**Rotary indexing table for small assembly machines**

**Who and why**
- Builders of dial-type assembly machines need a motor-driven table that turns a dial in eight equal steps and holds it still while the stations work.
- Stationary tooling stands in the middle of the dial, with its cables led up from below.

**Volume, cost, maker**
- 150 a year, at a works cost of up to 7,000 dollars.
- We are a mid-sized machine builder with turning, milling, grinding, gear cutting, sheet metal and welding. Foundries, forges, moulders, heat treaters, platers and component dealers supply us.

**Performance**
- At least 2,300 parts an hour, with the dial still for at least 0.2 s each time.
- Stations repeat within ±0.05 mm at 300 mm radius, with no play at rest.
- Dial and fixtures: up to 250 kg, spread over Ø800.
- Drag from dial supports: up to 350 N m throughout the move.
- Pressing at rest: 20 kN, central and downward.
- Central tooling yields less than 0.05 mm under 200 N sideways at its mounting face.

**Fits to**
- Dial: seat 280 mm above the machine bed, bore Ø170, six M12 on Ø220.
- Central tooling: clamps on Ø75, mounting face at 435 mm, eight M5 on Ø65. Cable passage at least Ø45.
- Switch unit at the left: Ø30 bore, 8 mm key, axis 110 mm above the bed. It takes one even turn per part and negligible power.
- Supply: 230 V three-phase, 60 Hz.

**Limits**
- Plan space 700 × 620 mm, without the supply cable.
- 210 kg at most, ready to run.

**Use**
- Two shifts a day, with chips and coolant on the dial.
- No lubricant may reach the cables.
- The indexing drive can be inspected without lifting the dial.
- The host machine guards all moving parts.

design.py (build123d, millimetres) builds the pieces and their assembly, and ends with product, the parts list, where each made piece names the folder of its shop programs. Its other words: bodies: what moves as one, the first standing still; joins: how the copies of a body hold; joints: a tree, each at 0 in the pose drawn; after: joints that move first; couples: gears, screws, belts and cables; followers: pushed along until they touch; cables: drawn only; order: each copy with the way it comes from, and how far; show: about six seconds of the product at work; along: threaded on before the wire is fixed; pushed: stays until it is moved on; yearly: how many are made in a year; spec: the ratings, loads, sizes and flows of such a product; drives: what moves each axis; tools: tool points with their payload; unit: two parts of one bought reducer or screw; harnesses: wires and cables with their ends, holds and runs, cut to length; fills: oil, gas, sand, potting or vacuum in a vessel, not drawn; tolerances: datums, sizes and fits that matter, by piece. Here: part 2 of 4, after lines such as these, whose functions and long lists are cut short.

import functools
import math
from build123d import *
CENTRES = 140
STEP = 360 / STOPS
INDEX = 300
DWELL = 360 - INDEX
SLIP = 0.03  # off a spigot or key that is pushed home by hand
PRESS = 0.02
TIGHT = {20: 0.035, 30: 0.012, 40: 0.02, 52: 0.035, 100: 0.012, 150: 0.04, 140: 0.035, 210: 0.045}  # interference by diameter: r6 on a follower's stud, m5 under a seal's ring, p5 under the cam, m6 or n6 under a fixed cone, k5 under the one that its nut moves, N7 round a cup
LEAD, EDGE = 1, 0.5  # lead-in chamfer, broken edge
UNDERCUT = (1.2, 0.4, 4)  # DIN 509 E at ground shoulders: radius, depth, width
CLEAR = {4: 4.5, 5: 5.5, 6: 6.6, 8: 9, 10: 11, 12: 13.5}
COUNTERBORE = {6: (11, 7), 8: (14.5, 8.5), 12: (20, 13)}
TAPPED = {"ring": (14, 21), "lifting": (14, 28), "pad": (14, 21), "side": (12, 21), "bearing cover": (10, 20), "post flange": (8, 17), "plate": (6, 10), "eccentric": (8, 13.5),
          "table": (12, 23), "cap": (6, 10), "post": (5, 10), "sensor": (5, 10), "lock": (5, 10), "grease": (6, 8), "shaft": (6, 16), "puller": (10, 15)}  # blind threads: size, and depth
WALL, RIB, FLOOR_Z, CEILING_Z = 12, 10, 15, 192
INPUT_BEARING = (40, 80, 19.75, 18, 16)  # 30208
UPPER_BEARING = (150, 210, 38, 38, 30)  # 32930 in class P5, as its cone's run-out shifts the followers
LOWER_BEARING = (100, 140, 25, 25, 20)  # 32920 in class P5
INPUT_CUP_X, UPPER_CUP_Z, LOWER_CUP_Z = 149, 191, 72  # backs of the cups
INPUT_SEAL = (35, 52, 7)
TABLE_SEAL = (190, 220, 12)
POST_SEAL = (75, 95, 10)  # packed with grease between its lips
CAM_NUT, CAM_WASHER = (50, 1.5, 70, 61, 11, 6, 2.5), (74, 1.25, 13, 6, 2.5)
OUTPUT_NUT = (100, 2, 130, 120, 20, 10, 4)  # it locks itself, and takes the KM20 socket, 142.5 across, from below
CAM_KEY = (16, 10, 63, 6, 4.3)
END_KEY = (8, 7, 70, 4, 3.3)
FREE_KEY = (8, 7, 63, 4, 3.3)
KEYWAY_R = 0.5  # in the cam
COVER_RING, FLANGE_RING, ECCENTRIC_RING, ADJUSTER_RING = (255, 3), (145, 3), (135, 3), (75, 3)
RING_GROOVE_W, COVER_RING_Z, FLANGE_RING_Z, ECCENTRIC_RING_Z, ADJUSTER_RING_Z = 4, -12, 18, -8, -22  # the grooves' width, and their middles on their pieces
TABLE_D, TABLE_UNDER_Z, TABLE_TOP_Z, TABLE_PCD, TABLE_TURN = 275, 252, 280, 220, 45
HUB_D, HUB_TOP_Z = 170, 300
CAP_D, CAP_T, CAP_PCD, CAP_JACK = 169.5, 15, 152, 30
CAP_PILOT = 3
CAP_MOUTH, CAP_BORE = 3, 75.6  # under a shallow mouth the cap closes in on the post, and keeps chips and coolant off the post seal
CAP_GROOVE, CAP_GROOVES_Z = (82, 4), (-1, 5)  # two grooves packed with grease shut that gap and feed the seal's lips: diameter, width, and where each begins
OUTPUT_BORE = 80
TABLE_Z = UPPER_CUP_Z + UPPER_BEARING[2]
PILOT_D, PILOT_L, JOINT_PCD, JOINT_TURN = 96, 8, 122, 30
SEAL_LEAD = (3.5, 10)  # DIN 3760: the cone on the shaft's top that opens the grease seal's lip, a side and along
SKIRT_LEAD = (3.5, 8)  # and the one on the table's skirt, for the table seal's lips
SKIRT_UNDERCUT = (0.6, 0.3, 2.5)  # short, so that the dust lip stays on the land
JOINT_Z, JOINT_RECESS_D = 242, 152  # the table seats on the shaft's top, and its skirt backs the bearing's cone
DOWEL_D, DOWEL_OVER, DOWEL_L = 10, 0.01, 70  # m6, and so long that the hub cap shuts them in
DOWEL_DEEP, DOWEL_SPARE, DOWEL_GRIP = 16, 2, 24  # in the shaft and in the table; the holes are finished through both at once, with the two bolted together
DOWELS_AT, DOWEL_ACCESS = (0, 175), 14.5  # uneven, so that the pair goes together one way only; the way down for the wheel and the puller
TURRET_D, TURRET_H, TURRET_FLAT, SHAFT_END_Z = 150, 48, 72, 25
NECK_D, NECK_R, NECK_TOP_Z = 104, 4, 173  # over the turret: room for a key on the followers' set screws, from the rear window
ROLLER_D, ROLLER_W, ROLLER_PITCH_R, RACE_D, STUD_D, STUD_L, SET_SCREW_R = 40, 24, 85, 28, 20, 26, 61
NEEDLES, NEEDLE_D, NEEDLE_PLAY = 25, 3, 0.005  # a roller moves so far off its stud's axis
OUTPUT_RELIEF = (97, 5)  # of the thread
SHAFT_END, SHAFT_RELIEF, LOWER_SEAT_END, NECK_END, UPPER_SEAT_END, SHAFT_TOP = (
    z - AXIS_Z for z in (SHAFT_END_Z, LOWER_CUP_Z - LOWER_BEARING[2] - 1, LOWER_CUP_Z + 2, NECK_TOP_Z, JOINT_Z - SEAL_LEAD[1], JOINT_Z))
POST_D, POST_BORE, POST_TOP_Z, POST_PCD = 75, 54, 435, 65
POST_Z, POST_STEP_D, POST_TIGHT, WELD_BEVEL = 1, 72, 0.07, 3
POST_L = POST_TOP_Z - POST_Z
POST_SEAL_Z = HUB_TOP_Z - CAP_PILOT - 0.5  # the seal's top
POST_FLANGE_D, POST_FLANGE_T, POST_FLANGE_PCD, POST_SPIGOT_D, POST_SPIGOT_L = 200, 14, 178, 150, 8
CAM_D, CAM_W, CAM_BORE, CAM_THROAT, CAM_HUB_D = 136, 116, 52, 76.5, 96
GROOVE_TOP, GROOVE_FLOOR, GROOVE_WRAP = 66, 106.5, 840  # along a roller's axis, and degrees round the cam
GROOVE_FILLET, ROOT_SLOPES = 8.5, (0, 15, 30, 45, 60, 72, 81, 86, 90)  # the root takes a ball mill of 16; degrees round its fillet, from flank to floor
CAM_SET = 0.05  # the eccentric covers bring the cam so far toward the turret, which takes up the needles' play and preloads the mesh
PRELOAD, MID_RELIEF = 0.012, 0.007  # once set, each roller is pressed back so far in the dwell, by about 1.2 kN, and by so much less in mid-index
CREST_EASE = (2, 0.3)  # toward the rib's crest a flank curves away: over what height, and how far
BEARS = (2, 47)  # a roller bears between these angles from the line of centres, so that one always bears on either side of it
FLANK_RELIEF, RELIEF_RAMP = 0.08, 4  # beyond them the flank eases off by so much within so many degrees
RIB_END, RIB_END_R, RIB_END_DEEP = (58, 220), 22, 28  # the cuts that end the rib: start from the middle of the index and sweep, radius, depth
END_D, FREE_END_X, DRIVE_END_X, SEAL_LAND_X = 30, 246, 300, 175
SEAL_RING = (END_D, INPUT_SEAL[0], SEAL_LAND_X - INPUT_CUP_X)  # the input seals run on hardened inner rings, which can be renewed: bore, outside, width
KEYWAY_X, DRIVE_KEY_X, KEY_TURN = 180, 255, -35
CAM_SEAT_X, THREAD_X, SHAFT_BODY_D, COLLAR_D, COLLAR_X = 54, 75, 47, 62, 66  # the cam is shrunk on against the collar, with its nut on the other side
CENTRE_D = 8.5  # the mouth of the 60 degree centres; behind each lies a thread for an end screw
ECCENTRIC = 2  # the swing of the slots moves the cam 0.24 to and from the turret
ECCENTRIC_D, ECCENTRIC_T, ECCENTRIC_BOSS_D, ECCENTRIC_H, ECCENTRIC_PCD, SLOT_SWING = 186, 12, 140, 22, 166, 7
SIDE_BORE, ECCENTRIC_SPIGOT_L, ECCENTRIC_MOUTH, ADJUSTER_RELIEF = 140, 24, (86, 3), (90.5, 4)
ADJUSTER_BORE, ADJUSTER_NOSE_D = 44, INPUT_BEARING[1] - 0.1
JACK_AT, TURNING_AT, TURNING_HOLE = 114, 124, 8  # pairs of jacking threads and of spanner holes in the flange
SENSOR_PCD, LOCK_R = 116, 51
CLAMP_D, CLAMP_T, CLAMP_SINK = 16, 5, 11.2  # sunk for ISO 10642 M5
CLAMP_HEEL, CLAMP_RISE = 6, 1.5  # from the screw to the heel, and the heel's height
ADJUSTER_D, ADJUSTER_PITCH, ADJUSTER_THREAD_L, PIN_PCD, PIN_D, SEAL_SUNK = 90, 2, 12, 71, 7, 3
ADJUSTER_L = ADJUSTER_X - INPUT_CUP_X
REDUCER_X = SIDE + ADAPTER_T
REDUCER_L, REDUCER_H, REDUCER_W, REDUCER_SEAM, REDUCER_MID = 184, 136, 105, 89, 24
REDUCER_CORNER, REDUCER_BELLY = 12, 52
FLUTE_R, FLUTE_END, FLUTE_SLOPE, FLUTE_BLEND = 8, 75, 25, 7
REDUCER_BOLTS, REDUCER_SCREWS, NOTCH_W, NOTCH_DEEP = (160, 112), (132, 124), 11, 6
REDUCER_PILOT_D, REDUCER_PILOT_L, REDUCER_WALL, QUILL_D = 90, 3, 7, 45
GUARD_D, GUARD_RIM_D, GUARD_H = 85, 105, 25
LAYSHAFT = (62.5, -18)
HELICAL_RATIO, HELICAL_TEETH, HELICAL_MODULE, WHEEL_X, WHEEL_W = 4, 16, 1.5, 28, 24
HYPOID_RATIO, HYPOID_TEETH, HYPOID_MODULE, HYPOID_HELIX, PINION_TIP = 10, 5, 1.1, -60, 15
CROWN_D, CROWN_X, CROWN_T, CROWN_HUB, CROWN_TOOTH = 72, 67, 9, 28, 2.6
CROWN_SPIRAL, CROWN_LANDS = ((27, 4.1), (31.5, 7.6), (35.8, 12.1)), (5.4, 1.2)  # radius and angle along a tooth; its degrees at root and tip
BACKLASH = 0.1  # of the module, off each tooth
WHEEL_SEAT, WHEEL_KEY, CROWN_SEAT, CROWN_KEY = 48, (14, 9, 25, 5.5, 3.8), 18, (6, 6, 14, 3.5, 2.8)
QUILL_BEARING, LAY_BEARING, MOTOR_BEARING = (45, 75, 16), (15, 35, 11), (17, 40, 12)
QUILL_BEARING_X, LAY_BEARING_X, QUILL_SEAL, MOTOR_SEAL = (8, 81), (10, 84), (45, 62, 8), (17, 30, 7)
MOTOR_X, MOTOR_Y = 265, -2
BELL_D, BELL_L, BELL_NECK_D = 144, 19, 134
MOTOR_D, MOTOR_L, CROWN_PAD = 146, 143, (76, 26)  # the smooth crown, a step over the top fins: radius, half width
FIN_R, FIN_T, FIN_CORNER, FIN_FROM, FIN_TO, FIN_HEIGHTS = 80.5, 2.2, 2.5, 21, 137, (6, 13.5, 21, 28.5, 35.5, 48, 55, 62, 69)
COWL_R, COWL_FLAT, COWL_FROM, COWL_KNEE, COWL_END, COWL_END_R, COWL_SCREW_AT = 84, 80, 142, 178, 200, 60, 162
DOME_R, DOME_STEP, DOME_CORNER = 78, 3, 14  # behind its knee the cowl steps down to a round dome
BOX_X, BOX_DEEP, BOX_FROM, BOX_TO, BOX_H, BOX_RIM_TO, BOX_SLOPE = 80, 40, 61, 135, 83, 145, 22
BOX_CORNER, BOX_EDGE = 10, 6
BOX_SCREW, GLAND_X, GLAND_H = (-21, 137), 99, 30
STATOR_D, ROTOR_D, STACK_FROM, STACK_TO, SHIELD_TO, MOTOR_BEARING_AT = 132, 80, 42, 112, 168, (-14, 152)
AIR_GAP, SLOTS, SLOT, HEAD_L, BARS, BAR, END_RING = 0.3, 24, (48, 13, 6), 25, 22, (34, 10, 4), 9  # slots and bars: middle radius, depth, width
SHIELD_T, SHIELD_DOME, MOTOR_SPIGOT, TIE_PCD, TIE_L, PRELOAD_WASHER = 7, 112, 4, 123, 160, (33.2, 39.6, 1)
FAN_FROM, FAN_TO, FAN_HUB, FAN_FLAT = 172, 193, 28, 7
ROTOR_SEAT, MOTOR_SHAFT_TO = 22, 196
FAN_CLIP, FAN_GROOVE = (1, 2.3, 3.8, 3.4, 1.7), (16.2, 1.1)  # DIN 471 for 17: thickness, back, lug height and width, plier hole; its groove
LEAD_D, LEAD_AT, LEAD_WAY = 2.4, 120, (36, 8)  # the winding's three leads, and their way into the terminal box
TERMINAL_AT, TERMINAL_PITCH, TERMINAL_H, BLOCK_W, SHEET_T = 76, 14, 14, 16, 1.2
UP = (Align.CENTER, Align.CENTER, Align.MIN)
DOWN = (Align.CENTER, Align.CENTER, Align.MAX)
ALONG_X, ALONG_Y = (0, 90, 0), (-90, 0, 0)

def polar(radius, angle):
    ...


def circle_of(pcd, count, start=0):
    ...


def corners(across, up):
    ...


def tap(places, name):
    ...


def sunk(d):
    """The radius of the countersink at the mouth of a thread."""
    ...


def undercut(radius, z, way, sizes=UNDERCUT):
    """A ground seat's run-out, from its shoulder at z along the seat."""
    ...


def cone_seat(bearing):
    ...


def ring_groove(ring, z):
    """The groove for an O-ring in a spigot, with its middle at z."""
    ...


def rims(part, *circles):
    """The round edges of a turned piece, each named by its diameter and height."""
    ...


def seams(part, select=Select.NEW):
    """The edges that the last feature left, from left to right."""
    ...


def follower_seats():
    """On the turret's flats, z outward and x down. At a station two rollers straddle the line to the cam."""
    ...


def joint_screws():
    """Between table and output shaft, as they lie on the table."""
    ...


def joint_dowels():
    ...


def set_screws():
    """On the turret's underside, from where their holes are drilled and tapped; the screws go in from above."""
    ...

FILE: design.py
def make_output_shaft():
    """Hollow shaft and turret in one, about the plane of the rollers"""
    low_r, high_r, pilot_r, half = cone_seat(LOWER_BEARING), cone_seat(UPPER_BEARING), (PILOT_D - SLIP) / 2, TURRET_H / 2
    thread_r, relief_r = OUTPUT_NUT[0] / 2, OUTPUT_RELIEF[0] / 2
    with BuildPart() as shaft:
        with BuildSketch(Plane.XZ) as section:
            Polygon((OUTPUT_BORE / 2, SHAFT_END), (thread_r, SHAFT_END), (thread_r, SHAFT_RELIEF), (relief_r, SHAFT_RELIEF + 3.5), (relief_r, SHAFT_RELIEF + OUTPUT_RELIEF[1]),
                    (low_r, SHAFT_RELIEF + OUTPUT_RELIEF[1] + 1.5), (low_r, LOWER_SEAT_END), (relief_r + LEAD, LOWER_SEAT_END + 2), (relief_r + LEAD, -half),
                    (TURRET_D / 2, -half), (TURRET_D / 2, half), (NECK_D / 2, half), (NECK_D / 2, NECK_END), (high_r, NECK_END), (high_r, UPPER_SEAT_END),
                    (high_r - SEAL_LEAD[0], SHAFT_TOP), *undercut(pilot_r, SHAFT_TOP, 1), (pilot_r, SHAFT_TOP + PILOT_L), (OUTPUT_BORE / 2, SHAFT_TOP + PILOT_L), align=None)
            fillet(section.vertices().sort_by_distance((pilot_r - 1, SHAFT_TOP))[0], UNDERCUT[0])
            fillet(section.vertices().sort_by_distance((low_r, -half))[0], 3)
            fillet([section.vertices().sort_by_distance((NECK_D / 2, z))[0] for z in (half, NECK_END)], NECK_R)
        revolve(axis=Axis.Z)
        chamfer(rims(shaft, (2 * thread_r, SHAFT_END), (OUTPUT_BORE, SHAFT_END), (TURRET_D, -half), (TURRET_D, half), (2 * high_r, NECK_END),
                     (PILOT_D, SHAFT_TOP + PILOT_L), (OUTPUT_BORE, SHAFT_TOP + PILOT_L)), LEAD)
        with Locations(*follower_seats()):
            Box(2 * TURRET_H, TURRET_H, WALL, align=UP, mode=Mode.SUBTRACT)
            CounterSinkHole(STUD_D / 2, STUD_D / 2 + EDGE, TURRET_FLAT / 2, 90)
        with Locations(*set_screws()):
            Cylinder(8 / 2, TURRET_H, align=UP, mode=Mode.SUBTRACT)
            Cylinder(CLEAR[8] / 2, half, align=UP, mode=Mode.SUBTRACT)
        joint = Pos(0, 0, SHAFT_TOP) * Rot(0, 0, TABLE_TURN)
        add(tap([joint * p for p in joint_screws()], "table"), mode=Mode.SUBTRACT)
        with Locations(*[joint * p for p in joint_dowels()]):
            CounterSinkHole(DOWEL_D / 2, DOWEL_D / 2 + EDGE, DOWEL_DEEP + DOWEL_SPARE, 90)
    return shaft.part


def dial_holes():
    return circle_of(TABLE_PCD, 6)


def cap_screws():
    return circle_of(CAP_PCD, 3)


def make_output_table():
    joint, under, top, hub = (z - TABLE_Z for z in (JOINT_Z, TABLE_UNDER_Z, TABLE_TOP_Z, HUB_TOP_Z))
    land_r, seal_r, seal_z = TABLE_SEAL[0] / 2, POST_SEAL[1] / 2, POST_SEAL_Z - POST_SEAL[2] - TABLE_Z
    with BuildPart() as table:
        with BuildSketch(Plane.XZ) as section:
            Polygon((PILOT_D / 2, joint), (JOINT_RECESS_D / 2, joint), (JOINT_RECESS_D / 2, 0),
                    (land_r - SKIRT_LEAD[0], 0), (land_r, SKIRT_LEAD[1]), *undercut(land_r, under, -1, SKIRT_UNDERCUT)[::-1],
                    (TABLE_D / 2, under), (TABLE_D / 2, top), *undercut(HUB_D / 2, top, 1), (HUB_D / 2, hub), (seal_r, hub), (seal_r, seal_z),
                    (OUTPUT_BORE / 2, seal_z), (OUTPUT_BORE / 2, joint + PILOT_L + 1), (PILOT_D / 2, joint + PILOT_L + 1), align=None)
            fillet([section.vertices().sort_by_distance(corner)[0] for corner in ((HUB_D / 2 - 1, top), (JOINT_RECESS_D / 2, joint))], UNDERCUT[0])
            fillet(section.vertices().sort_by_distance((land_r - 1, under))[0], SKIRT_UNDERCUT[0])
            fillet(section.vertices().sort_by_distance((land_r, SKIRT_LEAD[1]))[0], 3)
        revolve(axis=Axis.Z)
        chamfer(rims(table, (PILOT_D, joint), (TABLE_D, under), (TABLE_D, top), (2 * seal_r, hub)), LEAD)
        chamfer(rims(table, (HUB_D, hub), (JOINT_RECESS_D, 0)), EDGE)
        with Locations(*[Pos(0, 0, top) * p for p in dial_holes()]):  # M12 for the dial plate
            CounterSinkHole(12 / 2, sunk(12), counter_sink_angle=90)
        with Locations(*[Pos(0, 0, hub) * p for p in joint_screws()]):
            CounterBoreHole(CLEAR[12] / 2, COUNTERBORE[12][0] / 2, COUNTERBORE[12][1])
        with Locations(*[Pos(0, 0, hub) * p for p in joint_dowels()]):
            CounterBoreHole(DOWEL_D / 2, DOWEL_ACCESS / 2, hub - joint - DOWEL_GRIP)
        add(tap([Pos(0, 0, hub) * p for p in cap_screws()], "cap"), mode=Mode.SUBTRACT)
    return table.part


def cap_jacks():
    return circle_of(CAP_PCD, 2, CAP_JACK)


def make_hub_cap():
    with BuildPart() as cap:
        Cylinder(CAP_D / 2, CAP_T, align=UP)
        Cylinder(POST_SEAL[1] / 2 - 0.05, CAP_PILOT, align=DOWN)
        with Locations((0, 0, CAP_T)):
            CounterBoreHole(CAP_BORE / 2, OUTPUT_BORE / 2, CAP_MOUTH)
        with Locations(*[(0, 0, z) for z in CAP_GROOVES_Z]):
            Cylinder(CAP_GROOVE[0] / 2, CAP_GROOVE[1], align=UP, mode=Mode.SUBTRACT)
        chamfer(rims(cap, (CAP_D, 0), (CAP_D, CAP_T), (OUTPUT_BORE, CAP_T), (CAP_BORE, -CAP_PILOT), (POST_SEAL[1], -CAP_PILOT)), EDGE)
        with Locations(*[Pos(0, 0, CAP_T) * p for p in cap_screws()]):
            CounterBoreHole(CLEAR[6] / 2, COUNTERBORE[6][0] / 2, COUNTERBORE[6][1])
        with Locations(*[Pos(0, 0, CAP_T) * p for p in cap_jacks()]):  # M5 for jacking screws
            CounterSinkHole(5 / 2, sunk(5), counter_sink_angle=90)
    return cap.part


def post_holes():
    return [Pos(0, 0, POST_L) * p for p in circle_of(POST_PCD, 8)]


def make_post_tube():
    step, step_r = POST_FLANGE_T + POST_SPIGOT_L, (POST_STEP_D + POST_TIGHT) / 2
    with BuildPart() as post:
        with BuildSketch(Plane.XZ) as section:
            Polygon((POST_BORE / 2, 0), (step_r, 0), *undercut(step_r, step, -1)[::-1], (POST_D / 2, step), (POST_D / 2, POST_L), (POST_BORE / 2, POST_L), align=None)
            fillet(section.vertices().sort_by_distance((step_r - 1, step))[0], UNDERCUT[0] / 2)
        revolve(axis=Axis.Z)
        chamfer(rims(post, (POST_D, POST_L), (POST_BORE, POST_L), (POST_BORE, 0)), LEAD)
        chamfer(rims(post, (POST_STEP_D, 0)), WELD_BEVEL)
        add(tap(post_holes(), "post"), mode=Mode.SUBTRACT)
    return post.part


def flange_screws():
    return circle_of(POST_FLANGE_PCD, 6)


def make_post_flange():
    """Carries the post and shuts the sump from below"""
    top = POST_FLANGE_T + POST_SPIGOT_L
    with BuildPart() as flange:
        Cylinder(POST_FLANGE_D / 2, POST_FLANGE_T, align=UP)
        Cylinder((POST_SPIGOT_D - SLIP) / 2, top, align=UP)
        Hole(POST_STEP_D / 2)
        chamfer(rims(flange, (POST_FLANGE_D, 0), (POST_FLANGE_D, POST_FLANGE_T)), LEAD)
        chamfer(rims(flange, (POST_SPIGOT_D, top), (POST_STEP_D, top)), EDGE)
        chamfer(rims(flange, (POST_STEP_D, 0)), WELD_BEVEL)
        add(ring_groove(FLANGE_RING, FLANGE_RING_Z), mode=Mode.SUBTRACT)
        with Locations(*[p * Rot(180, 0, 0) for p in flange_screws()]):
            CounterBoreHole(CLEAR[8] / 2, COUNTERBORE[8][0] / 2, COUNTERBORE[8][1])
    return flange.part


# ---------------------------------------------------------------- cam and input

def modified_sine(t):
    """The share of a step that the table has made at the share t of the index."""
    if t > 1 / 2:
        return 1 - modified_sine(1 - t)
    if t < 1 / 8:
        return (math.pi * t - math.sin(4 * math.pi * t) / 4) / (4 + math.pi)
    return (2 + math.pi * t - 9 / 4 * math.sin(math.pi * (1 + 4 * t) / 3)) / (4 + math.pi)


def table_angle(cam):
    """Where the table stands when the cam has turned so far from the middle of its dwell."""
    turns, rest = divmod(cam - DWELL / 2, 360)
    return STEP * (turns + modified_sine(min(rest / INDEX, 1)))


def flank_play(swing):
    """Between a roller and a flank before the cam is set; swing is positive for the flank on the side of the line of centres."""
    idle = min(max(BEARS[0] - swing, swing - BEARS[1], 0) / RELIEF_RAMP, 1)
    squeeze = PRELOAD - MID_RELIEF * math.cos(math.pi * swing / STEP) ** 2
    return CAM_SET * math.sin(math.radians(swing)) - NEEDLE_PLAY - squeeze + FLANK_RELIEF * math.sin(idle * math.pi / 2) ** 2


def roller_contact(plane, reach, side, ease=0, slope=0):
    """Where a roller, at that reach from the table's axis, touches a flank in one plane through the cam's axis: along the axis, and radius."""
    cam, foot = plane, reach - (ROLLER_D / 2 + ease) * math.tan(math.radians(slope))
    for _ in range(12):
        swing = math.radians(table_angle(cam) - STEP / 2)
        rate = (table_angle(cam + 0.01) - table_angle(cam - 0.01)) / 0.02
        arm = CENTRES - reach * math.cos(swing)
        across, up = polar(side * (ROLLER_D / 2 + ease + flank_play(-side * math.degrees(swing))), math.degrees(math.atan2(foot * rate, CENTRES - foot * math.cos(swing))))
        along, out = reach * math.sin(swing) + across * math.cos(swing), arm + across * math.sin(swing)
        cam = plane + math.degrees(math.atan2(up, out))
    return along, math.hypot(out, up)


@functools.cache
def crest_reach(plane, side):
    """The reach at which a flank comes out of the blank's throat or its round."""
    air, steel = GROOVE_TOP, GROOVE_FLOOR - GROOVE_FILLET - 2 * CREST_EASE[0]
    for _ in range(20):
        reach = (air + steel) / 2
        along, radius = roller_contact(plane, reach, side)
        air, steel = (air, reach) if radius < CAM_D / 2 and math.hypot(along, CENTRES - radius) > CAM_THROAT else (reach, steel)
    return steel


def flank_point(plane, reach, side):
    """The same, on the flank as it is eased toward the crest."""
    height, ease = CREST_EASE
    return roller_contact(plane, reach, side, ease * min(max(1 + (crest_reach(plane, side) - reach) / height, 0), 2) ** 2)


def root_point(plane, slope, side):
    """The same, on the root: it is the envelope of a longer roller with a rounded end."""
    out, down = polar(GROOVE_FILLET, slope)
    return roller_contact(plane, GROOVE_FLOOR - GROOVE_FILLET + down, side, out - GROOVE_FILLET, slope)


def cam_plane(plane):
    """The plane through the cam's axis that faces the turret at that angle of the cam."""
    return Plane.XY.rotated((-plane - KEY_TURN, 0, 0))


def on_flank(plane, reach, side):
    return cam_plane(plane).from_local_coords(flank_point(plane, reach, side))


def groove_section(plane):
    def wall(side):
        """From the mouth down: the points of a straight side, the eased crest, the flank and the root's fillet."""
        def span(start, end, steps):
            return [Vector(flank_point(plane, start + (end - start) * k / steps, side)) for k in range(steps + 1)]

        over, under = (crest_reach(plane, side) + way * CREST_EASE[0] for way in (-1, 1))
        return [span(GROOVE_TOP, over, 1), span(over, under, 2), span(under, GROOVE_FLOOR - GROOVE_FILLET, 5), [Vector(root_point(plane, slope, side)) for slope in ROOT_SLOPES]]

    def edges(straight, *curves):
        return [Edge.make_line(*straight), *[Edge.make_spline(points, parameters=list(range(len(points)))) for points in curves]]

    left, right = edges(*wall(-1)), edges(*[points[::-1] for points in wall(1)])[::-1]
    return cam_plane(plane) * Wire([*left, Edge.make_line(left[-1] @ 1, right[0] @ 0), *right, Edge.make_line(right[-1] @ 1, left[0] @ 0)])


@functools.cache
def cam_groove():
    """The room that a roller sweeps on its way in at one end of the cam and out at the other."""
    return Solid.make_loft([groove_section(180 + turn) for turn in range(-GROOVE_WRAP // 2, GROOVE_WRAP // 2 + 1, 5)])


def cam_blank():
    """About x, hollowed to the turret's round"""
    with BuildPart() as blank:
        with BuildSketch() as section:
            with Locations((0, CAM_BORE / 2)):
                Rectangle(CAM_W, (CAM_D - CAM_BORE) / 2, align=(Align.CENTER, Align.MIN))
            chamfer(section.vertices(), LEAD)
            with Locations((0, CENTRES)):
                Circle(CAM_THROAT, mode=Mode.SUBTRACT)
        revolve(axis=Axis.X)
    return blank.part


def rib_end(side):
    """What is cut from an end face down to the hub, where the rib would run out thin."""
    with BuildSketch(Plane((side * CAM_W / 2, 0, 0), cam_plane(180).y_dir, (-side, 0, 0))) as cut:
        with BuildLine(mode=Mode.PRIVATE):
            way = CenterArc((0, 0), CAM_HUB_D / 2 + RIB_END_R, *RIB_END)
        SlotArc(way.edge(), 2 * RIB_END_R)
    return cut.sketch


def make_globoidal_cam():
    """About x, with its keyway toward +y and the middle of the dwell KEY_TURN before it"""
    with BuildPart() as cam:
        add(cam_blank(), rotation=(-KEY_TURN, 0, 0))
        for side in (1, -1):
            extrude(rib_end(side), RIB_END_DEEP, dir=(-side, 0, 0), mode=Mode.SUBTRACT)
        add(cam_groove(), mode=Mode.SUBTRACT)
        with BuildSketch(Plane.YZ):
            RectangleRounded(CAM_BORE / 2 + CAM_KEY[4], CAM_KEY[0], KEYWAY_R, align=(Align.MIN, Align.CENTER))
        extrude(amount=CAM_W, both=True, mode=Mode.SUBTRACT)
    return cam.part


def key_seat(x, d, key):
    """The floor of a keyway in the input shaft: x along the shaft, z outward."""
    return Rot(-90, 0, 0) * Pos(x, 0, d / 2 - key[3])


# Keyways and the slot for the washer's inner tab: middle, length, width, and the floor's height over the axis
KEYWAYS = [(0, CAM_KEY[2] + 0.2, CAM_KEY[0], CAM_BORE / 2 - CAM_KEY[3]), (DRIVE_KEY_X, END_KEY[2] + 0.2, END_KEY[0], END_D / 2 - END_KEY[3]),
           (-FREE_END_X, 2 * (FREE_END_X - KEYWAY_X), FREE_KEY[0] - PRESS, END_D / 2 - FREE_KEY[3])]  # P9 at the free end, where no hub holds the key
TAB_SLOT = (-(CAM_W / 2 + THREAD_X + 4) / 2, THREAD_X + 4 - CAM_W / 2 + CAM_WASHER[3], CAM_WASHER[3], CAM_NUT[0] / 2 - CAM_WASHER[4] - 0.5)

def make_input_shaft():
    """About x, with its keyways toward +y."""
    thread_r, relief_r, ring_r, seat_r = CAM_NUT[0] / 2, SHAFT_BODY_D / 2, cone_seat(SEAL_RING), cone_seat(INPUT_BEARING)
    cam_r, collar_r, shoulder = (CAM_BORE + TIGHT[CAM_BORE]) / 2, COLLAR_D / 2, INPUT_CUP_X - INPUT_BEARING[2]
    seats = ((seat_r, shoulder), (ring_r, INPUT_CUP_X))
    threaded = [(cam_r, CAM_SEAT_X - 3), (thread_r, CAM_SEAT_X), (relief_r, CAM_SEAT_X), (relief_r, CAM_W / 2), (thread_r, CAM_W / 2), (thread_r, THREAD_X - 1.5), (relief_r, THREAD_X)]
    collar = [*undercut(cam_r, CAM_W / 2, -1)[::-1], (collar_r - EDGE, CAM_W / 2), (collar_r, CAM_W / 2 + EDGE), (collar_r, COLLAR_X - LEAD), (collar_r - LEAD, COLLAR_X), (relief_r, COLLAR_X)]

    def half(end):
        return [(relief_r, shoulder), *undercut(*seats[0], 1), (seat_r, INPUT_CUP_X - LEAD), (seat_r - LEAD, INPUT_CUP_X), *undercut(*seats[1], 1), (ring_r, SEAL_LAND_X - 2),
                *undercut(END_D / 2, SEAL_LAND_X, 1), (END_D / 2, end - LEAD), (END_D / 2 - LEAD, end), (0, end)]

    with BuildPart() as shaft:
        with BuildSketch() as section:
            Polygon(*[(x, r) for r, x in collar + half(DRIVE_END_X)], *[(-x, r) for r, x in reversed(threaded + half(FREE_END_X))], align=None)
            fillet(section.vertices().sort_by_distance((COLLAR_X, relief_r))[0], 3)
            fillet(section.vertices().sort_by_distance((CAM_W / 2, cam_r - 1))[0], UNDERCUT[0])
            fillet([section.vertices().sort_by_distance((side * x, r - 1))[0] for side in (1, -1) for r, x in seats], UNDERCUT[0])
        revolve(axis=Axis.X)
        for x, length, width, floor in (*KEYWAYS, TAB_SLOT):
            with BuildSketch(Plane.XZ.offset(-floor)):
                with Locations((x, 0)):
                    SlotOverall(length, width)
            extrude(amount=-WALL, mode=Mode.SUBTRACT)
        ends = Pos(DRIVE_END_X, 0, 0) * Rot(0, 90, 0), Pos(-FREE_END_X, 0, 0) * Rot(0, -90, 0)
        with Locations(*ends):
            CounterSinkHole(TAPPED["shaft"][0] / 2, CENTRE_D / 2, CENTRE_D, 60)
        add(tap(ends, "shaft"), mode=Mode.SUBTRACT)
    return shaft.part


def eccentric_screws():
    return circle_of(ECCENTRIC_PCD, 6, 30)


def flange_holes(angle):
    return [Pos(0, 0, ECCENTRIC_T) * p for p in circle_of(ECCENTRIC_PCD, 2, angle)]


def sensor_holes():
    return [Pos(0, ECCENTRIC, ECCENTRIC_H) * p for p in circle_of(SENSOR_PCD, 4, 180)[:3]]


LOCK_HOLE = Pos(0, ECCENTRIC + LOCK_R, ECCENTRIC_H)


def make_eccentric_cover():
    """About its spigot, with the flange's seat at z = 0; the bearing lies off centre toward +y."""
    thread_z = ECCENTRIC_H - ADJUSTER_THREAD_L
    with BuildPart() as cover:
        Cylinder((SIDE_BORE - SLIP) / 2, ECCENTRIC_SPIGOT_L, align=DOWN)
        Cylinder(ECCENTRIC_D / 2, ECCENTRIC_T, align=UP)
        Cylinder(ECCENTRIC_BOSS_D / 2, ECCENTRIC_H, align=UP)
        with Locations((0, ECCENTRIC, thread_z)):
            Hole(INPUT_BEARING[1] / 2)
            Cylinder(ADJUSTER_D / 2, ADJUSTER_THREAD_L, align=UP, mode=Mode.SUBTRACT)
            Cylinder(ADJUSTER_RELIEF[0] / 2, ADJUSTER_RELIEF[1], align=DOWN, mode=Mode.SUBTRACT)
        with Locations((0, 0, -ECCENTRIC_SPIGOT_L)):  # the boring tool's run-out
            Cylinder(ECCENTRIC_MOUTH[0] / 2, ECCENTRIC_MOUTH[1], align=UP, mode=Mode.SUBTRACT)
        chamfer(rims(cover, (SIDE_BORE, -ECCENTRIC_SPIGOT_L), (INPUT_BEARING[1], thread_z - ADJUSTER_RELIEF[1])), LEAD)
        chamfer(rims(cover, (ECCENTRIC_D, 0), (ECCENTRIC_D, ECCENTRIC_T), (ECCENTRIC_BOSS_D, ECCENTRIC_H)), EDGE)
        chamfer(rims(cover, (ADJUSTER_D, ECCENTRIC_H)), EDGE / 2)
        add(ring_groove(ECCENTRIC_RING, ECCENTRIC_RING_Z), mode=Mode.SUBTRACT)
        with BuildSketch():
            with BuildLine(mode=Mode.PRIVATE):
                swing = CenterArc((0, 0), ECCENTRIC_PCD / 2, -SLOT_SWING, 2 * SLOT_SWING)
            with Locations(*[Rot(p.orientation) for p in eccentric_screws()]):
                SlotArc(swing.edge(), CLEAR[8])
        extrude(amount=ECCENTRIC_T, mode=Mode.SUBTRACT)
        with Locations(*flange_holes(JACK_AT)):  # M8 for jacking screws
            Hole(8 / 2)
        with Locations(*flange_holes(TURNING_AT)):  # for the pin spanner
            Hole(TURNING_HOLE / 2)
        add(tap(sensor_holes(), "sensor") + tap([LOCK_HOLE], "lock"), mode=Mode.SUBTRACT)
    return cover.part


def spanner_holes():
    return circle_of(PIN_PCD, 2, 30)


def make_bearing_adjuster():
    """Screws in on the bearing's cup and carries the seal; its outer face is z = 0. The two preload the bearings and centre the cam on the turret."""
    with BuildPart() as adjuster:
        Cylinder(ADJUSTER_D / 2, ADJUSTER_THREAD_L, align=DOWN)
        Cylinder(ADJUSTER_NOSE_D / 2, ADJUSTER_L, align=DOWN)
        CounterBoreHole(ADJUSTER_BORE / 2, INPUT_SEAL[1] / 2, SEAL_SUNK + INPUT_SEAL[2])
        with Locations((0, 0, -ADJUSTER_L)):  # room for the cage
            Cylinder(INPUT_BEARING[1] / 2 - 6, 3, align=UP, mode=Mode.SUBTRACT)
        chamfer(rims(adjuster, (ADJUSTER_D, -ADJUSTER_THREAD_L), (ADJUSTER_NOSE_D, -ADJUSTER_L), (INPUT_SEAL[1], 0)), LEAD)
        chamfer(rims(adjuster, (ADJUSTER_D, 0)), EDGE)
        add(ring_groove(ADJUSTER_RING, ADJUSTER_RING_Z), mode=Mode.SUBTRACT)
        with Locations(*spanner_holes()):
            Hole(PIN_D / 2, PIN_D)
    return adjuster.part


def make_adjuster_clamp():
    """A round strap: its heel, toward +y, stands on the eccentric cover, and it rocks until its toe bears on the adjuster's rim."""
    with BuildPart() as clamp:
        Cylinder(CLAMP_D / 2, CLAMP_T, align=UP)
        with Locations((0, CLAMP_HEEL, 0)):
            Box(2 * CLAMP_D, CLAMP_D, CLAMP_RISE, align=(Align.CENTER, Align.MAX, Align.MIN), mode=Mode.SUBTRACT)
        with Locations((0, 0, CLAMP_T)):
            CounterSinkHole(CLEAR[5] / 2, CLAMP_SINK / 2, counter_sink_angle=90)
    return clamp.part


# ---------------------------------------------------------------- gearmotor, bought as one unit
# Reducer pieces lie about the hollow shaft: z out from the mounting face, x toward the motor, y up.
# Motor pieces lie about the rotor: z toward the fan, x toward the terminal box.

MOTOR_ON_REDUCER = Location(Plane((MOTOR_Y + CENTRES, 0, MOTOR_X - REDUCER_X), (0, 0, 1), (1, 0, 0)))


def reducer_places(spacing, z):
    return [Pos(REDUCER_MID, 0, z) * p for p in corners(*spacing)]


def tie_bolts():
    return [Pos(0, 0, MOTOR_L + SHIELD_T) * p for p in circle_of(TIE_PCD, 4, 22.5)]


def reducer_outline(grow=0):
    with BuildSketch() as outline:
        with Locations((REDUCER_MID, 0)):
            RectangleRounded(REDUCER_L + 2 * grow, REDUCER_H + 2 * grow, REDUCER_CORNER + grow)
    return outline.sketch


def reducer_body():
    """The case's outer form: flutes beside the four bolt bosses run out in a blend short of the cover."""
    band = REDUCER_SEAM - FLUTE_END
    with BuildPart() as body:
        with BuildSketch() as fluted:
            with Locations((REDUCER_MID, 0)):
                RectangleRounded(REDUCER_L, REDUCER_H, REDUCER_BELLY)
            with Locations(*reducer_places(REDUCER_BOLTS, 0)):
                Circle(REDUCER_CORNER)
            fillet([v for v in fluted.vertices() if abs(v.X - REDUCER_MID) < REDUCER_L / 2 - 1 and abs(v.Y) < REDUCER_H / 2 - 1], FLUTE_R)
            offset(amount=0.1)
        extrude(amount=REDUCER_SEAM)
        with BuildSketch(Plane.XY.offset(REDUCER_SEAM)):
            add(reducer_outline(band * math.tan(math.radians(FLUTE_SLOPE))))
        extrude(amount=-band - 2 * REDUCER_CORNER, taper=FLUTE_SLOPE)
        fillet(seams(body), FLUTE_BLEND)
        extrude(reducer_outline(), REDUCER_SEAM, mode=Mode.INTERSECT)
    return body.part


def make_reducer_case():
    with BuildPart() as case:
        add(reducer_body())
        with BuildPart(MOTOR_ON_REDUCER) as bell:
            Cylinder(BELL_D / 2, BELL_L, align=DOWN)
            fillet(bell.edges().filter_by(GeomType.CIRCLE).sort_by(Axis.X)[0], 3)
            chamfer(bell.edges().filter_by(GeomType.CIRCLE).sort_by(Axis.X)[-1], 0.5)
            with Locations((-15, 0, -BELL_L)):
                Box(REDUCER_SEAM - 5, REDUCER_BOLTS[1] - 16, 2 * REDUCER_CORNER, align=DOWN)
            with BuildSketch(Plane(MOTOR_ON_REDUCER).offset(-BELL_L)):  # the neck runs out into the two bolt bosses
                Circle(BELL_NECK_D / 2)
                with Locations((-15, 0)):
                    Rectangle(REDUCER_SEAM - 5, BELL_D, mode=Mode.INTERSECT)
            extrude(amount=-REDUCER_CORNER)
        with BuildSketch(Plane.XY.offset(REDUCER_WALL)):  # gear room and bearing seats
            with Locations((REDUCER_MID, 0)):
                RectangleRounded(REDUCER_L - 2 * REDUCER_WALL, REDUCER_H - 2 * REDUCER_WALL, REDUCER_BELLY - REDUCER_WALL)
        extrude(amount=REDUCER_SEAM, mode=Mode.SUBTRACT)
        for at, (_, outside, width), z in (((0, 0), QUILL_BEARING, QUILL_BEARING_X[0]), (LAYSHAFT, LAY_BEARING, LAY_BEARING_X[0])):
            with Locations((*at, z + width)):
                Cylinder(outside / 2 + 6, z + width - 1, align=DOWN)
                Cylinder(outside / 2, width, align=DOWN, mode=Mode.SUBTRACT)
        Cylinder(REDUCER_PILOT_D / 2 - 0.05, REDUCER_PILOT_L, align=DOWN)
        Hole(QUILL_SEAL[1] / 2)
        with Locations(MOTOR_ON_REDUCER):
            Cylinder(STATOR_D / 2, MOTOR_SPIGOT, align=UP)
            CounterBoreHole(MOTOR_SEAL[1] / 2, MOTOR_BEARING[1] / 2, -MOTOR_BEARING_AT[0], 2 * BELL_L)
        with Locations(*[MOTOR_ON_REDUCER * p for p in tie_bolts()]):
            Hole(5 / 2, TIE_L + 2)
        with Locations(*reducer_places(REDUCER_BOLTS, 0)):
            Hole(CLEAR[10] / 2)
        with Locations(*reducer_places(REDUCER_SCREWS, REDUCER_SEAM)):
            Hole(5 / 2, 12)
    return case.part


def make_reducer_cover():
    with BuildPart() as cover:
        with BuildSketch(Plane.XY.offset(REDUCER_SEAM)):
            add(reducer_outline())
        extrude(amount=REDUCER_W - REDUCER_SEAM)
        fillet(cover.edges().group_by(Axis.Z)[-1], 1.5)
        chamfer(cover.edges().group_by(Axis.Z)[0], 0.3)
        with BuildSketch(Plane.XY.offset(REDUCER_W)):
            with Locations(*reducer_places((REDUCER_SCREWS[0], REDUCER_SCREWS[1] + NOTCH_W), 0)):
                SlotCenterToCenter(NOTCH_W, NOTCH_W, rotation=90)
        extrude(amount=-NOTCH_DEEP, mode=Mode.SUBTRACT)
        for at, (_, outside, width), z in (((0, 0), QUILL_BEARING, QUILL_BEARING_X[1]), (LAYSHAFT, LAY_BEARING, LAY_BEARING_X[1])):
            with Locations((*at, z)):
                Cylinder(outside / 2 + 6, width, align=UP)
                Cylinder(outside / 2, width, align=UP, mode=Mode.SUBTRACT)
        Hole(QUILL_SEAL[1] / 2)
        with BuildSketch(Plane.XY.offset(REDUCER_W)):  # groove for the shaft guard
            Circle(GUARD_RIM_D / 2)
            Circle(GUARD_RIM_D / 2 - 2, mode=Mode.SUBTRACT)
        extrude(amount=-4, mode=Mode.SUBTRACT)
        chamfer(rims(cover, (GUARD_RIM_D, REDUCER_W)), LEAD)
        with Locations(*reducer_places(REDUCER_BOLTS, 0)):
            Hole(CLEAR[10] / 2)
        with Locations(*reducer_places(REDUCER_SCREWS, 0)):
            Hole(CLEAR[5] / 2)
    return cover.part


def make_shaft_guard():
    with BuildPart() as guard:
        for wall, mode in ((0, Mode.ADD), (2, Mode.SUBTRACT)):
            with BuildSketch(Plane.XZ) as section:
                Polygon((0, -4), (GUARD_RIM_D / 2 - wall, -4), (GUARD_RIM_D / 2 - wall, 6 - wall), (GUARD_D / 2 + 1 - wall, 6 - wall), (GUARD_D / 2 - wall, GUARD_H - wall), (0, GUARD_H - wall), align=None)
                fillet([section.vertices().sort_by_distance(p)[0] for p in ((GUARD_D / 2, GUARD_H), (GUARD_RIM_D / 2, 6))], 4 - wall)
            revolve(axis=Axis.Z, mode=mode)
    return guard.part


def gear(teeth, module, helix, width):
    """Involute teeth of 20 degrees up from z = 0, where one lies on +x; a positive helix is right-handed."""
    along, across = polar(1, helix)
    pitch_r, pressure = teeth * module / along / 2, math.atan(math.tan(math.radians(20)) / along)

    def flank(tooth, side):
        for r in (pitch_r - 1.25 * module, pitch_r, pitch_r + module)[::-side]:
            roll = math.acos(min(pitch_r * math.cos(pressure) / r, 1))
            half = (math.pi / 2 - BACKLASH) / teeth + math.tan(pressure) - pressure - math.tan(roll) + roll
            yield polar(r, 360 * tooth / teeth + side * math.degrees(half))

    flanks = [list(flank(tooth, side)) for tooth in range(teeth) for side in (-1, 1)]
    outline = [edge for a, b in zip(flanks, flanks[1:] + flanks[:1]) for edge in (Edge.make_three_point_arc(*a), Edge.make_line(a[-1], b[0]))]
    return Solid.extrude_linear_with_rotation(Face(Wire(outline)), (0, 0, 0), (0, 0, width), math.degrees(width * across / along / pitch_r))


MESH_AT = math.degrees(math.atan2(LAYSHAFT[1], LAYSHAFT[0]))
HELIX = math.degrees(math.acos(HELICAL_MODULE * HELICAL_TEETH * (HELICAL_RATIO + 1) / 2 / math.hypot(*LAYSHAFT)))
WHEEL_HUB_X, WHEEL_END = QUILL_BEARING_X[0] + QUILL_BEARING[2], WHEEL_X + WHEEL_W + 4
# The floors of the two wheels' keyways, both toward -x
WHEEL_KEY_SEAT = Pos(WHEEL_KEY[3] - WHEEL_SEAT / 2, 0, (WHEEL_HUB_X + WHEEL_END) / 2) * Rot(0, -90, 0)
CROWN_KEY_SEAT = Pos(CROWN_KEY[3] - CROWN_SEAT / 2, 0, (CROWN_X + LAY_BEARING_X[1]) / 2) * Rot(0, -90, 0)


def keyed_bore(d, key):
    with BuildSketch() as bore:
        Circle(d / 2)
        Rectangle(d / 2 + key[4], key[0], align=(Align.MAX, Align.CENTER))
    return bore.sketch


def stepped_shaft(*steps):
    """Each step: diameter, from, to."""
    with BuildPart() as shaft:
        for d, low, high in steps:
            with Locations((0, 0, low)):
                Cylinder(d / 2, high - low, align=UP)
    return shaft.part


def make_hollow_shaft():
    """The reducer's output"""
    with BuildPart() as shaft:
        add(stepped_shaft((QUILL_D, -REDUCER_PILOT_L, REDUCER_W + REDUCER_PILOT_L), (WHEEL_SEAT, WHEEL_HUB_X, WHEEL_END), (WHEEL_SEAT + 5, WHEEL_END, QUILL_BEARING_X[1])))
        add(WHEEL_KEY_SEAT * make_key(WHEEL_KEY), mode=Mode.SUBTRACT)
        Hole((END_D + SLIP) / 2)
        Box(END_D / 2 + END_KEY[4], END_KEY[0] + SLIP, 3 * REDUCER_W, align=(Align.MIN, Align.CENTER, Align.CENTER), mode=Mode.SUBTRACT)
    return shaft.part


def make_helical_wheel():
    """On the hollow shaft"""
    with BuildPart() as wheel:
        with Locations(Pos(0, 0, WHEEL_X) * Rot(0, 0, MESH_AT - KEY_TURN)):
            add(gear(HELICAL_RATIO * HELICAL_TEETH, HELICAL_MODULE, HELIX, WHEEL_W))
        add(stepped_shaft((WHEEL_SEAT + 14, WHEEL_HUB_X, WHEEL_END)))
        extrude(keyed_bore(WHEEL_SEAT, WHEEL_KEY), REDUCER_W, mode=Mode.SUBTRACT)
    return wheel.part


def make_layshaft():
    """With the helical pinion cut on it"""
    (low, high), (bore, _, width) = LAY_BEARING_X, LAY_BEARING
    with BuildPart() as shaft:
        add(stepped_shaft((bore, low + 1, high + width - 1), (CROWN_SEAT + 3, low + width, CROWN_X), (CROWN_SEAT, CROWN_X, high)))
        add(CROWN_KEY_SEAT * make_key(CROWN_KEY), mode=Mode.SUBTRACT)
        with Locations(Pos(0, 0, WHEEL_X) * Rot(0, 0, MESH_AT + 180 / HELICAL_TEETH)):
            add(gear(HELICAL_TEETH, HELICAL_MODULE, -HELIX, WHEEL_W + 1))
    return shaft.part


def make_hypoid_wheel():
    """On the layshaft, with its spiral teeth toward the motor's pinion"""
    with BuildPart() as tooth:
        for land, z in zip(CROWN_LANDS, (CROWN_X, CROWN_X - CROWN_TOOTH)):
            convex, concave = ([polar(r, angle + side * land / 2) for r, angle in CROWN_SPIRAL] for side in (-1, 1))
            with BuildSketch(Plane.XY.offset(z)):
                with BuildLine():
                    ThreePointArc(convex)
                    Line(convex[-1], concave[-1])
                    ThreePointArc(concave[::-1])
                    Line(concave[0], convex[0])
                make_face()
        loft(ruled=True)
    with BuildPart() as wheel:
        add(stepped_shaft((CROWN_D, CROWN_X, CROWN_X + CROWN_T), (CROWN_HUB, CROWN_X, LAY_BEARING_X[1])))
        extrude(keyed_bore(CROWN_SEAT, CROWN_KEY), REDUCER_W, mode=Mode.SUBTRACT)
        with PolarLocations(0, HYPOID_RATIO * HYPOID_TEETH):
            add(tooth.part)
    return wheel.part


def cowl_screws():
    return [Pos(0, 0, COWL_SCREW_AT) * place * Rot(*ALONG_X) for place in circle_of(2 * COWL_R, 4, 45)]


def lead_way():
    """Through the frame and the terminal box's floor"""
    with BuildPart() as way:
        with BuildSketch(Plane.YZ):
            with Locations((-TERMINAL_PITCH / 2, LEAD_AT)):
                SlotOverall(*LEAD_WAY)
        extrude(amount=BOX_X + 2 * SHEET_T)
    return way.part


def make_motor_frame():
    with BuildPart() as frame:
        with Locations((0, 0, FIN_FROM)):
            Cylinder(FIN_R, FIN_TO - FIN_FROM, align=UP)
        fillet(frame.edges().filter_by(GeomType.CIRCLE), FIN_CORNER)
        with BuildSketch():
            with Locations(*[(0, side * height) for side in (1, -1) for height in FIN_HEIGHTS]):
                Rectangle(2 * FIN_R, FIN_T)
        extrude(amount=MOTOR_L, mode=Mode.INTERSECT)
        with Locations((0, 0, BOX_FROM - 8)):  # the fins stop short of the terminal box
            Box(MOTOR_D, 2 * FIN_HEIGHTS[3] + 6, MOTOR_L, align=(Align.MIN, Align.CENTER, Align.MIN), mode=Mode.SUBTRACT)
        with BuildSketch(Plane.XY.offset(FIN_FROM)):
            Circle(CROWN_PAD[0])
            Rectangle(2 * CROWN_PAD[1], 2 * FIN_R, mode=Mode.INTERSECT)
        extrude(amount=FIN_TO - FIN_FROM)
        Cylinder(MOTOR_D / 2, MOTOR_L, align=UP)
        with Locations((0, 0, BOX_FROM + 6)):  # seat of the terminal box
            Box(BOX_X, 2 * FIN_HEIGHTS[3], BOX_TO - BOX_FROM - 12, align=(Align.MIN, Align.CENTER, Align.MIN))
        Hole(STATOR_D / 2)
        add(lead_way(), mode=Mode.SUBTRACT)
    return frame.part


def make_end_shield():
    """With the rear bearing's seat and four lugs for the cowl"""
    seat_r, seat_z, dome_r, back = MOTOR_BEARING[1] / 2, MOTOR_BEARING_AT[1], SHIELD_DOME / 2, MOTOR_L + SHIELD_T
    floor, front = seat_z + MOTOR_BEARING[2] + PRELOAD_WASHER[2], MOTOR_L - MOTOR_SPIGOT
    with BuildPart() as shield:
        add(stepped_shaft((STATOR_D, front, MOTOR_L), (MOTOR_D, MOTOR_L, back), (SHIELD_DOME, back, SHIELD_TO)))
        with BuildSketch(Plane.XY.offset(back)):
            with PolarLocations(0, 2, 45, 180):
                Rectangle(2 * COWL_R, 12)
            Circle(COWL_R - SHEET_T, mode=Mode.INTERSECT)
        extrude(amount=SHIELD_TO - back)
        with BuildSketch(Plane.XZ):
            Polygon((0, front), (dome_r - 5, front), (dome_r - 6, SHIELD_TO - 5), (seat_r + 6, SHIELD_TO - 5), (seat_r + 5, seat_z), (seat_r, seat_z),
                    (seat_r, floor), (MOTOR_BEARING[0] / 2 + EDGE, floor), (MOTOR_BEARING[0] / 2 + EDGE, SHIELD_TO), (0, SHIELD_TO), align=None)
        revolve(axis=Axis.Z, mode=Mode.SUBTRACT)
        with Locations(*tie_bolts()):
            Hole(CLEAR[5] / 2)
        with Locations(*cowl_screws()):
            Cylinder(4 / 2, 12, align=DOWN, mode=Mode.SUBTRACT)
    return shield.part


def slots(slot, count):
    with BuildSketch(Plane.XY.offset(STACK_FROM)) as pattern:
        with PolarLocations(slot[0], count):
            SlotOverall(*slot[1:])
    return pattern.sketch


def make_stator():
    """The stack of laminations, notched for the tie bolts"""
    with BuildPart() as stator:
        with BuildSketch(Plane.XY.offset(STACK_FROM)):
            Circle(STATOR_D / 2)
            Circle(ROTOR_D / 2 + AIR_GAP, mode=Mode.SUBTRACT)
            with PolarLocations(ROTOR_D / 2, SLOTS):
                Rectangle(SLOT[1], SLOT[2] / 3, mode=Mode.SUBTRACT)
            with Locations(*[Pos(0, 0, -p.position.Z) * p * Pos(2, 0) for p in tie_bolts()]):
                SlotCenterToCenter(4, CLEAR[5], mode=Mode.SUBTRACT)
        extrude(amount=STACK_TO - STACK_FROM)
        extrude(slots(SLOT, SLOTS), STACK_TO - STACK_FROM, mode=Mode.SUBTRACT)
    return stator.part


def make_winding():
    """The coil sides in their slots, the two heads, and a lead to each of U, V and W"""
    floor = BOX_X + SHEET_T + LEAD_D
    with BuildPart() as winding:
        extrude(slots(SLOT, SLOTS), STACK_TO - STACK_FROM)
        with BuildSketch(Plane.XZ) as heads:
            with Locations((SLOT[0] + 1, STACK_FROM - HEAD_L / 2), (SLOT[0] + 1, STACK_TO + HEAD_L / 2)):
                Rectangle(SLOT[1] + 3, HEAD_L)
            fillet([v for v in heads.vertices() if round(v.Y) not in (STACK_FROM, STACK_TO)], SLOT[1] / 2)
        revolve(axis=Axis.Z)
        for seat in terminals()[:3]:
            y = seat.position.Y
            with BuildLine(Plane.XZ.offset(-y)):
                FilletPolyline((SLOT[0], LEAD_AT), (floor, LEAD_AT), (floor, TERMINAL_AT + BLOCK_W / 2), radius=2 * LEAD_D)
            with BuildSketch(Plane((SLOT[0], y, LEAD_AT), z_dir=(1, 0, 0))):
                Circle(LEAD_D / 2)
            sweep()
    return winding.part


def fan_flat():
    """What the flat for the fan takes off the rotor's shaft"""
    with BuildPart() as flat:
        with Locations((FAN_FLAT, 0, FAN_FROM)):
            Box(FAN_FLAT, FAN_HUB, MOTOR_SHAFT_TO - FAN_FROM, align=(Align.MIN, Align.CENTER, Align.MIN))
    return flat.part


def make_motor_shaft():
    """With the hypoid pinion cut on one end, and the fan's flat and groove on the other"""
    tip, neck = LAYSHAFT[0] + PINION_TIP - MOTOR_Y - CENTRES, -2 * BELL_L
    (front, rear), (bore, _, width) = MOTOR_BEARING_AT, MOTOR_BEARING
    with BuildPart() as shaft:
        add(stepped_shaft((bore, neck, MOTOR_SHAFT_TO), (ROTOR_SEAT, front + width, rear)))
        chamfer(rims(shaft, (bore, MOTOR_SHAFT_TO), (bore, neck)), EDGE)
        with Locations((0, 0, FAN_TO)):
            add(make_ring(FAN_GROOVE[0], FAN_HUB, FAN_GROOVE[1]), mode=Mode.SUBTRACT)
        add(fan_flat(), mode=Mode.SUBTRACT)
        with Locations((0, 0, tip)):
            add(gear(HYPOID_TEETH, HYPOID_MODULE, HYPOID_HELIX, neck - tip))
    return shaft.part


def make_rotor():
    """The stack of laminations, shrunk on the motor's shaft"""
    with BuildPart() as rotor:
        with Locations((0, 0, STACK_FROM)):
            add(make_ring(ROTOR_SEAT, ROTOR_D, STACK_TO - STACK_FROM))
        extrude(slots(BAR, BARS), STACK_TO - STACK_FROM, mode=Mode.SUBTRACT)
    return rotor.part


def make_rotor_cage():
    """Bars and end rings, cast into the core"""
    with BuildPart() as cage:
        extrude(slots(BAR, BARS), STACK_TO - STACK_FROM)
        with Locations((0, 0, STACK_FROM - END_RING), (0, 0, STACK_TO)):
            add(make_ring(2 * (BAR[0] - BAR[1]), ROTOR_D - 1, END_RING))
    return cage.part


def make_fan():
    """With straight blades, for both ways of turning"""
    with BuildPart() as fan:
        add(stepped_shaft((2 * COWL_END_R, FAN_FROM, FAN_FROM + 2), (FAN_HUB, FAN_FROM, FAN_TO)))
        with BuildSketch(Plane.XY.offset(FAN_FROM)):
            with PolarLocations(COWL_END_R - 1, 8):
                Rectangle(32, 2, align=(Align.MAX, Align.CENTER))
        extrude(amount=FAN_TO - FAN_FROM)
        add(stepped_shaft((MOTOR_BEARING[0], FAN_FROM, FAN_TO)) - fan_flat(), mode=Mode.SUBTRACT)
    return fan.part


def cowl_form(wall):
    with BuildPart() as form:
        with BuildSketch(Plane.XZ) as section:
            knee, crease, shoulder = (COWL_R - wall, COWL_KNEE - wall / 2), (DOME_R - wall, COWL_KNEE + DOME_STEP - wall / 2), (DOME_R - wall, COWL_END - wall)
            Polygon((0, COWL_FROM), (COWL_R - wall, COWL_FROM), knee, crease, shoulder, (0, COWL_END - wall), align=None)
            for corner, radius in ((knee, 2 * SHEET_T - wall), (crease, SHEET_T + wall), (shoulder, DOME_CORNER - wall)):
                fillet(section.vertices().sort_by_distance(corner)[0], radius)
        revolve(axis=Axis.Z)
        Box(3 * COWL_R, 2 * (COWL_FLAT - wall), 3 * COWL_END, mode=Mode.INTERSECT)
    return form.part


def make_fan_cowl():
    with BuildPart() as cowl:
        add(cowl_form(0))
        add(cowl_form(SHEET_T), mode=Mode.SUBTRACT)
        with BuildSketch(Plane.XY.offset(COWL_END)):  # air inlet
            with Locations(*[p for p in GridLocations(9, 9, 12, 12).local_locations if 14 < p.position.length < COWL_END_R - 6]):
                Rectangle(7, 7)
        extrude(amount=-SHEET_T, mode=Mode.SUBTRACT)
        with Locations(*cowl_screws()):
            Hole(CLEAR[4] / 2, 2 * SHEET_T)
    return cowl.part


BOX_SEAM = Plane((BOX_X + 5, 0, BOX_FROM), (0, 1, 0), (polar(1, BOX_SLOPE)[0], 0, -polar(1, BOX_SLOPE)[1]))
BOX_SCREW_SEAT = Pos(BOX_X + BOX_DEEP - 2, *BOX_SCREW) * Rot(*ALONG_X)


def box_form(end, grow=0):
    with BuildPart() as form:
        with Locations((BOX_X - grow, 0, BOX_FROM - grow)):
            Box(BOX_DEEP + 2 * grow, BOX_H + 2 * grow, end - BOX_FROM + 2 * grow, align=(Align.MIN, Align.CENTER, Align.MIN))
        fillet(form.edges().filter_by(Axis.X), BOX_CORNER + grow)
        fillet([e for face in form.faces().filter_by(Plane.YZ) for e in face.edges()], BOX_EDGE + grow)
    return form.part


def box_rim(way):
    """The flange round the slanting seam, on the lid's side (1) or the box's (-1)."""
    with BuildPart() as rim:
        with BuildSketch(BOX_SEAM):
            with Locations((0, -2.5)):
                RectangleRounded(BOX_H + 5, (BOX_RIM_TO - BOX_FROM) / polar(1, BOX_SLOPE)[0] + 2.5, BOX_CORNER + 2, align=(Align.CENTER, Align.MIN))
        extrude(amount=way * 1.5)
        fillet(rim.faces().sort_by(Axis(BOX_SEAM.origin, way * BOX_SEAM.z_dir))[-1].edges(), 1)
    return rim.part


def terminals():
    """The seats of the screws U, V, W and earth."""
    return [Pos(BOX_X + TERMINAL_H, (k - 1.5) * TERMINAL_PITCH, TERMINAL_AT) * Rot(*ALONG_X) for k in range(4)]


def make_terminal_box():
    with BuildPart() as box:
        add(box_form(BOX_TO))
        split(bisect_by=BOX_SEAM, keep=Keep.BOTTOM)
        add(box_rim(-1))
        add(box_form(BOX_TO, -SHEET_T), mode=Mode.SUBTRACT)
        with Locations(BOX_SCREW_SEAT):
            Cylinder(4, 10, align=DOWN)
            Hole(4 / 2, 10)
        split(bisect_by=BOX_SEAM, keep=Keep.BOTTOM)
        with Locations(terminals()[3]):  # earth boss
            Cylinder(4.5, TERMINAL_H, align=DOWN)
            Cylinder(4 / 2, 10, align=DOWN, mode=Mode.SUBTRACT)
        with Locations((GLAND_X, 0, BOX_TO)):
            Hole(20 / 2, 3)
        add(lead_way(), mode=Mode.SUBTRACT)
    return box.part


def make_terminal_lid():
    with BuildPart() as lid:
        add(box_form(BOX_RIM_TO - 2))
        split(bisect_by=BOX_SEAM)
        add(box_rim(1))
        add(box_form(BOX_TO - 6, -SHEET_T), mode=Mode.SUBTRACT)
        with Locations(BOX_SCREW_SEAT):
            Cone(5.5, 10, 3, align=UP, mode=Mode.SUBTRACT)
            Hole(CLEAR[4] / 2, 10)
    return lid.part


def make_terminal_block():
    """Three poles between ribs"""
    with BuildPart() as block:
        with Locations(terminals()[1]):
            Box(BLOCK_W, 3 * TERMINAL_PITCH + 2, TERMINAL_H - SHEET_T, align=DOWN)
            with GridLocations(0, TERMINAL_PITCH, 1, 4):
                Box(BLOCK_W, 2, 6, align=UP)
        with Locations(*terminals()[:3]):
            Hole(4 / 2, 10)
    return block.part
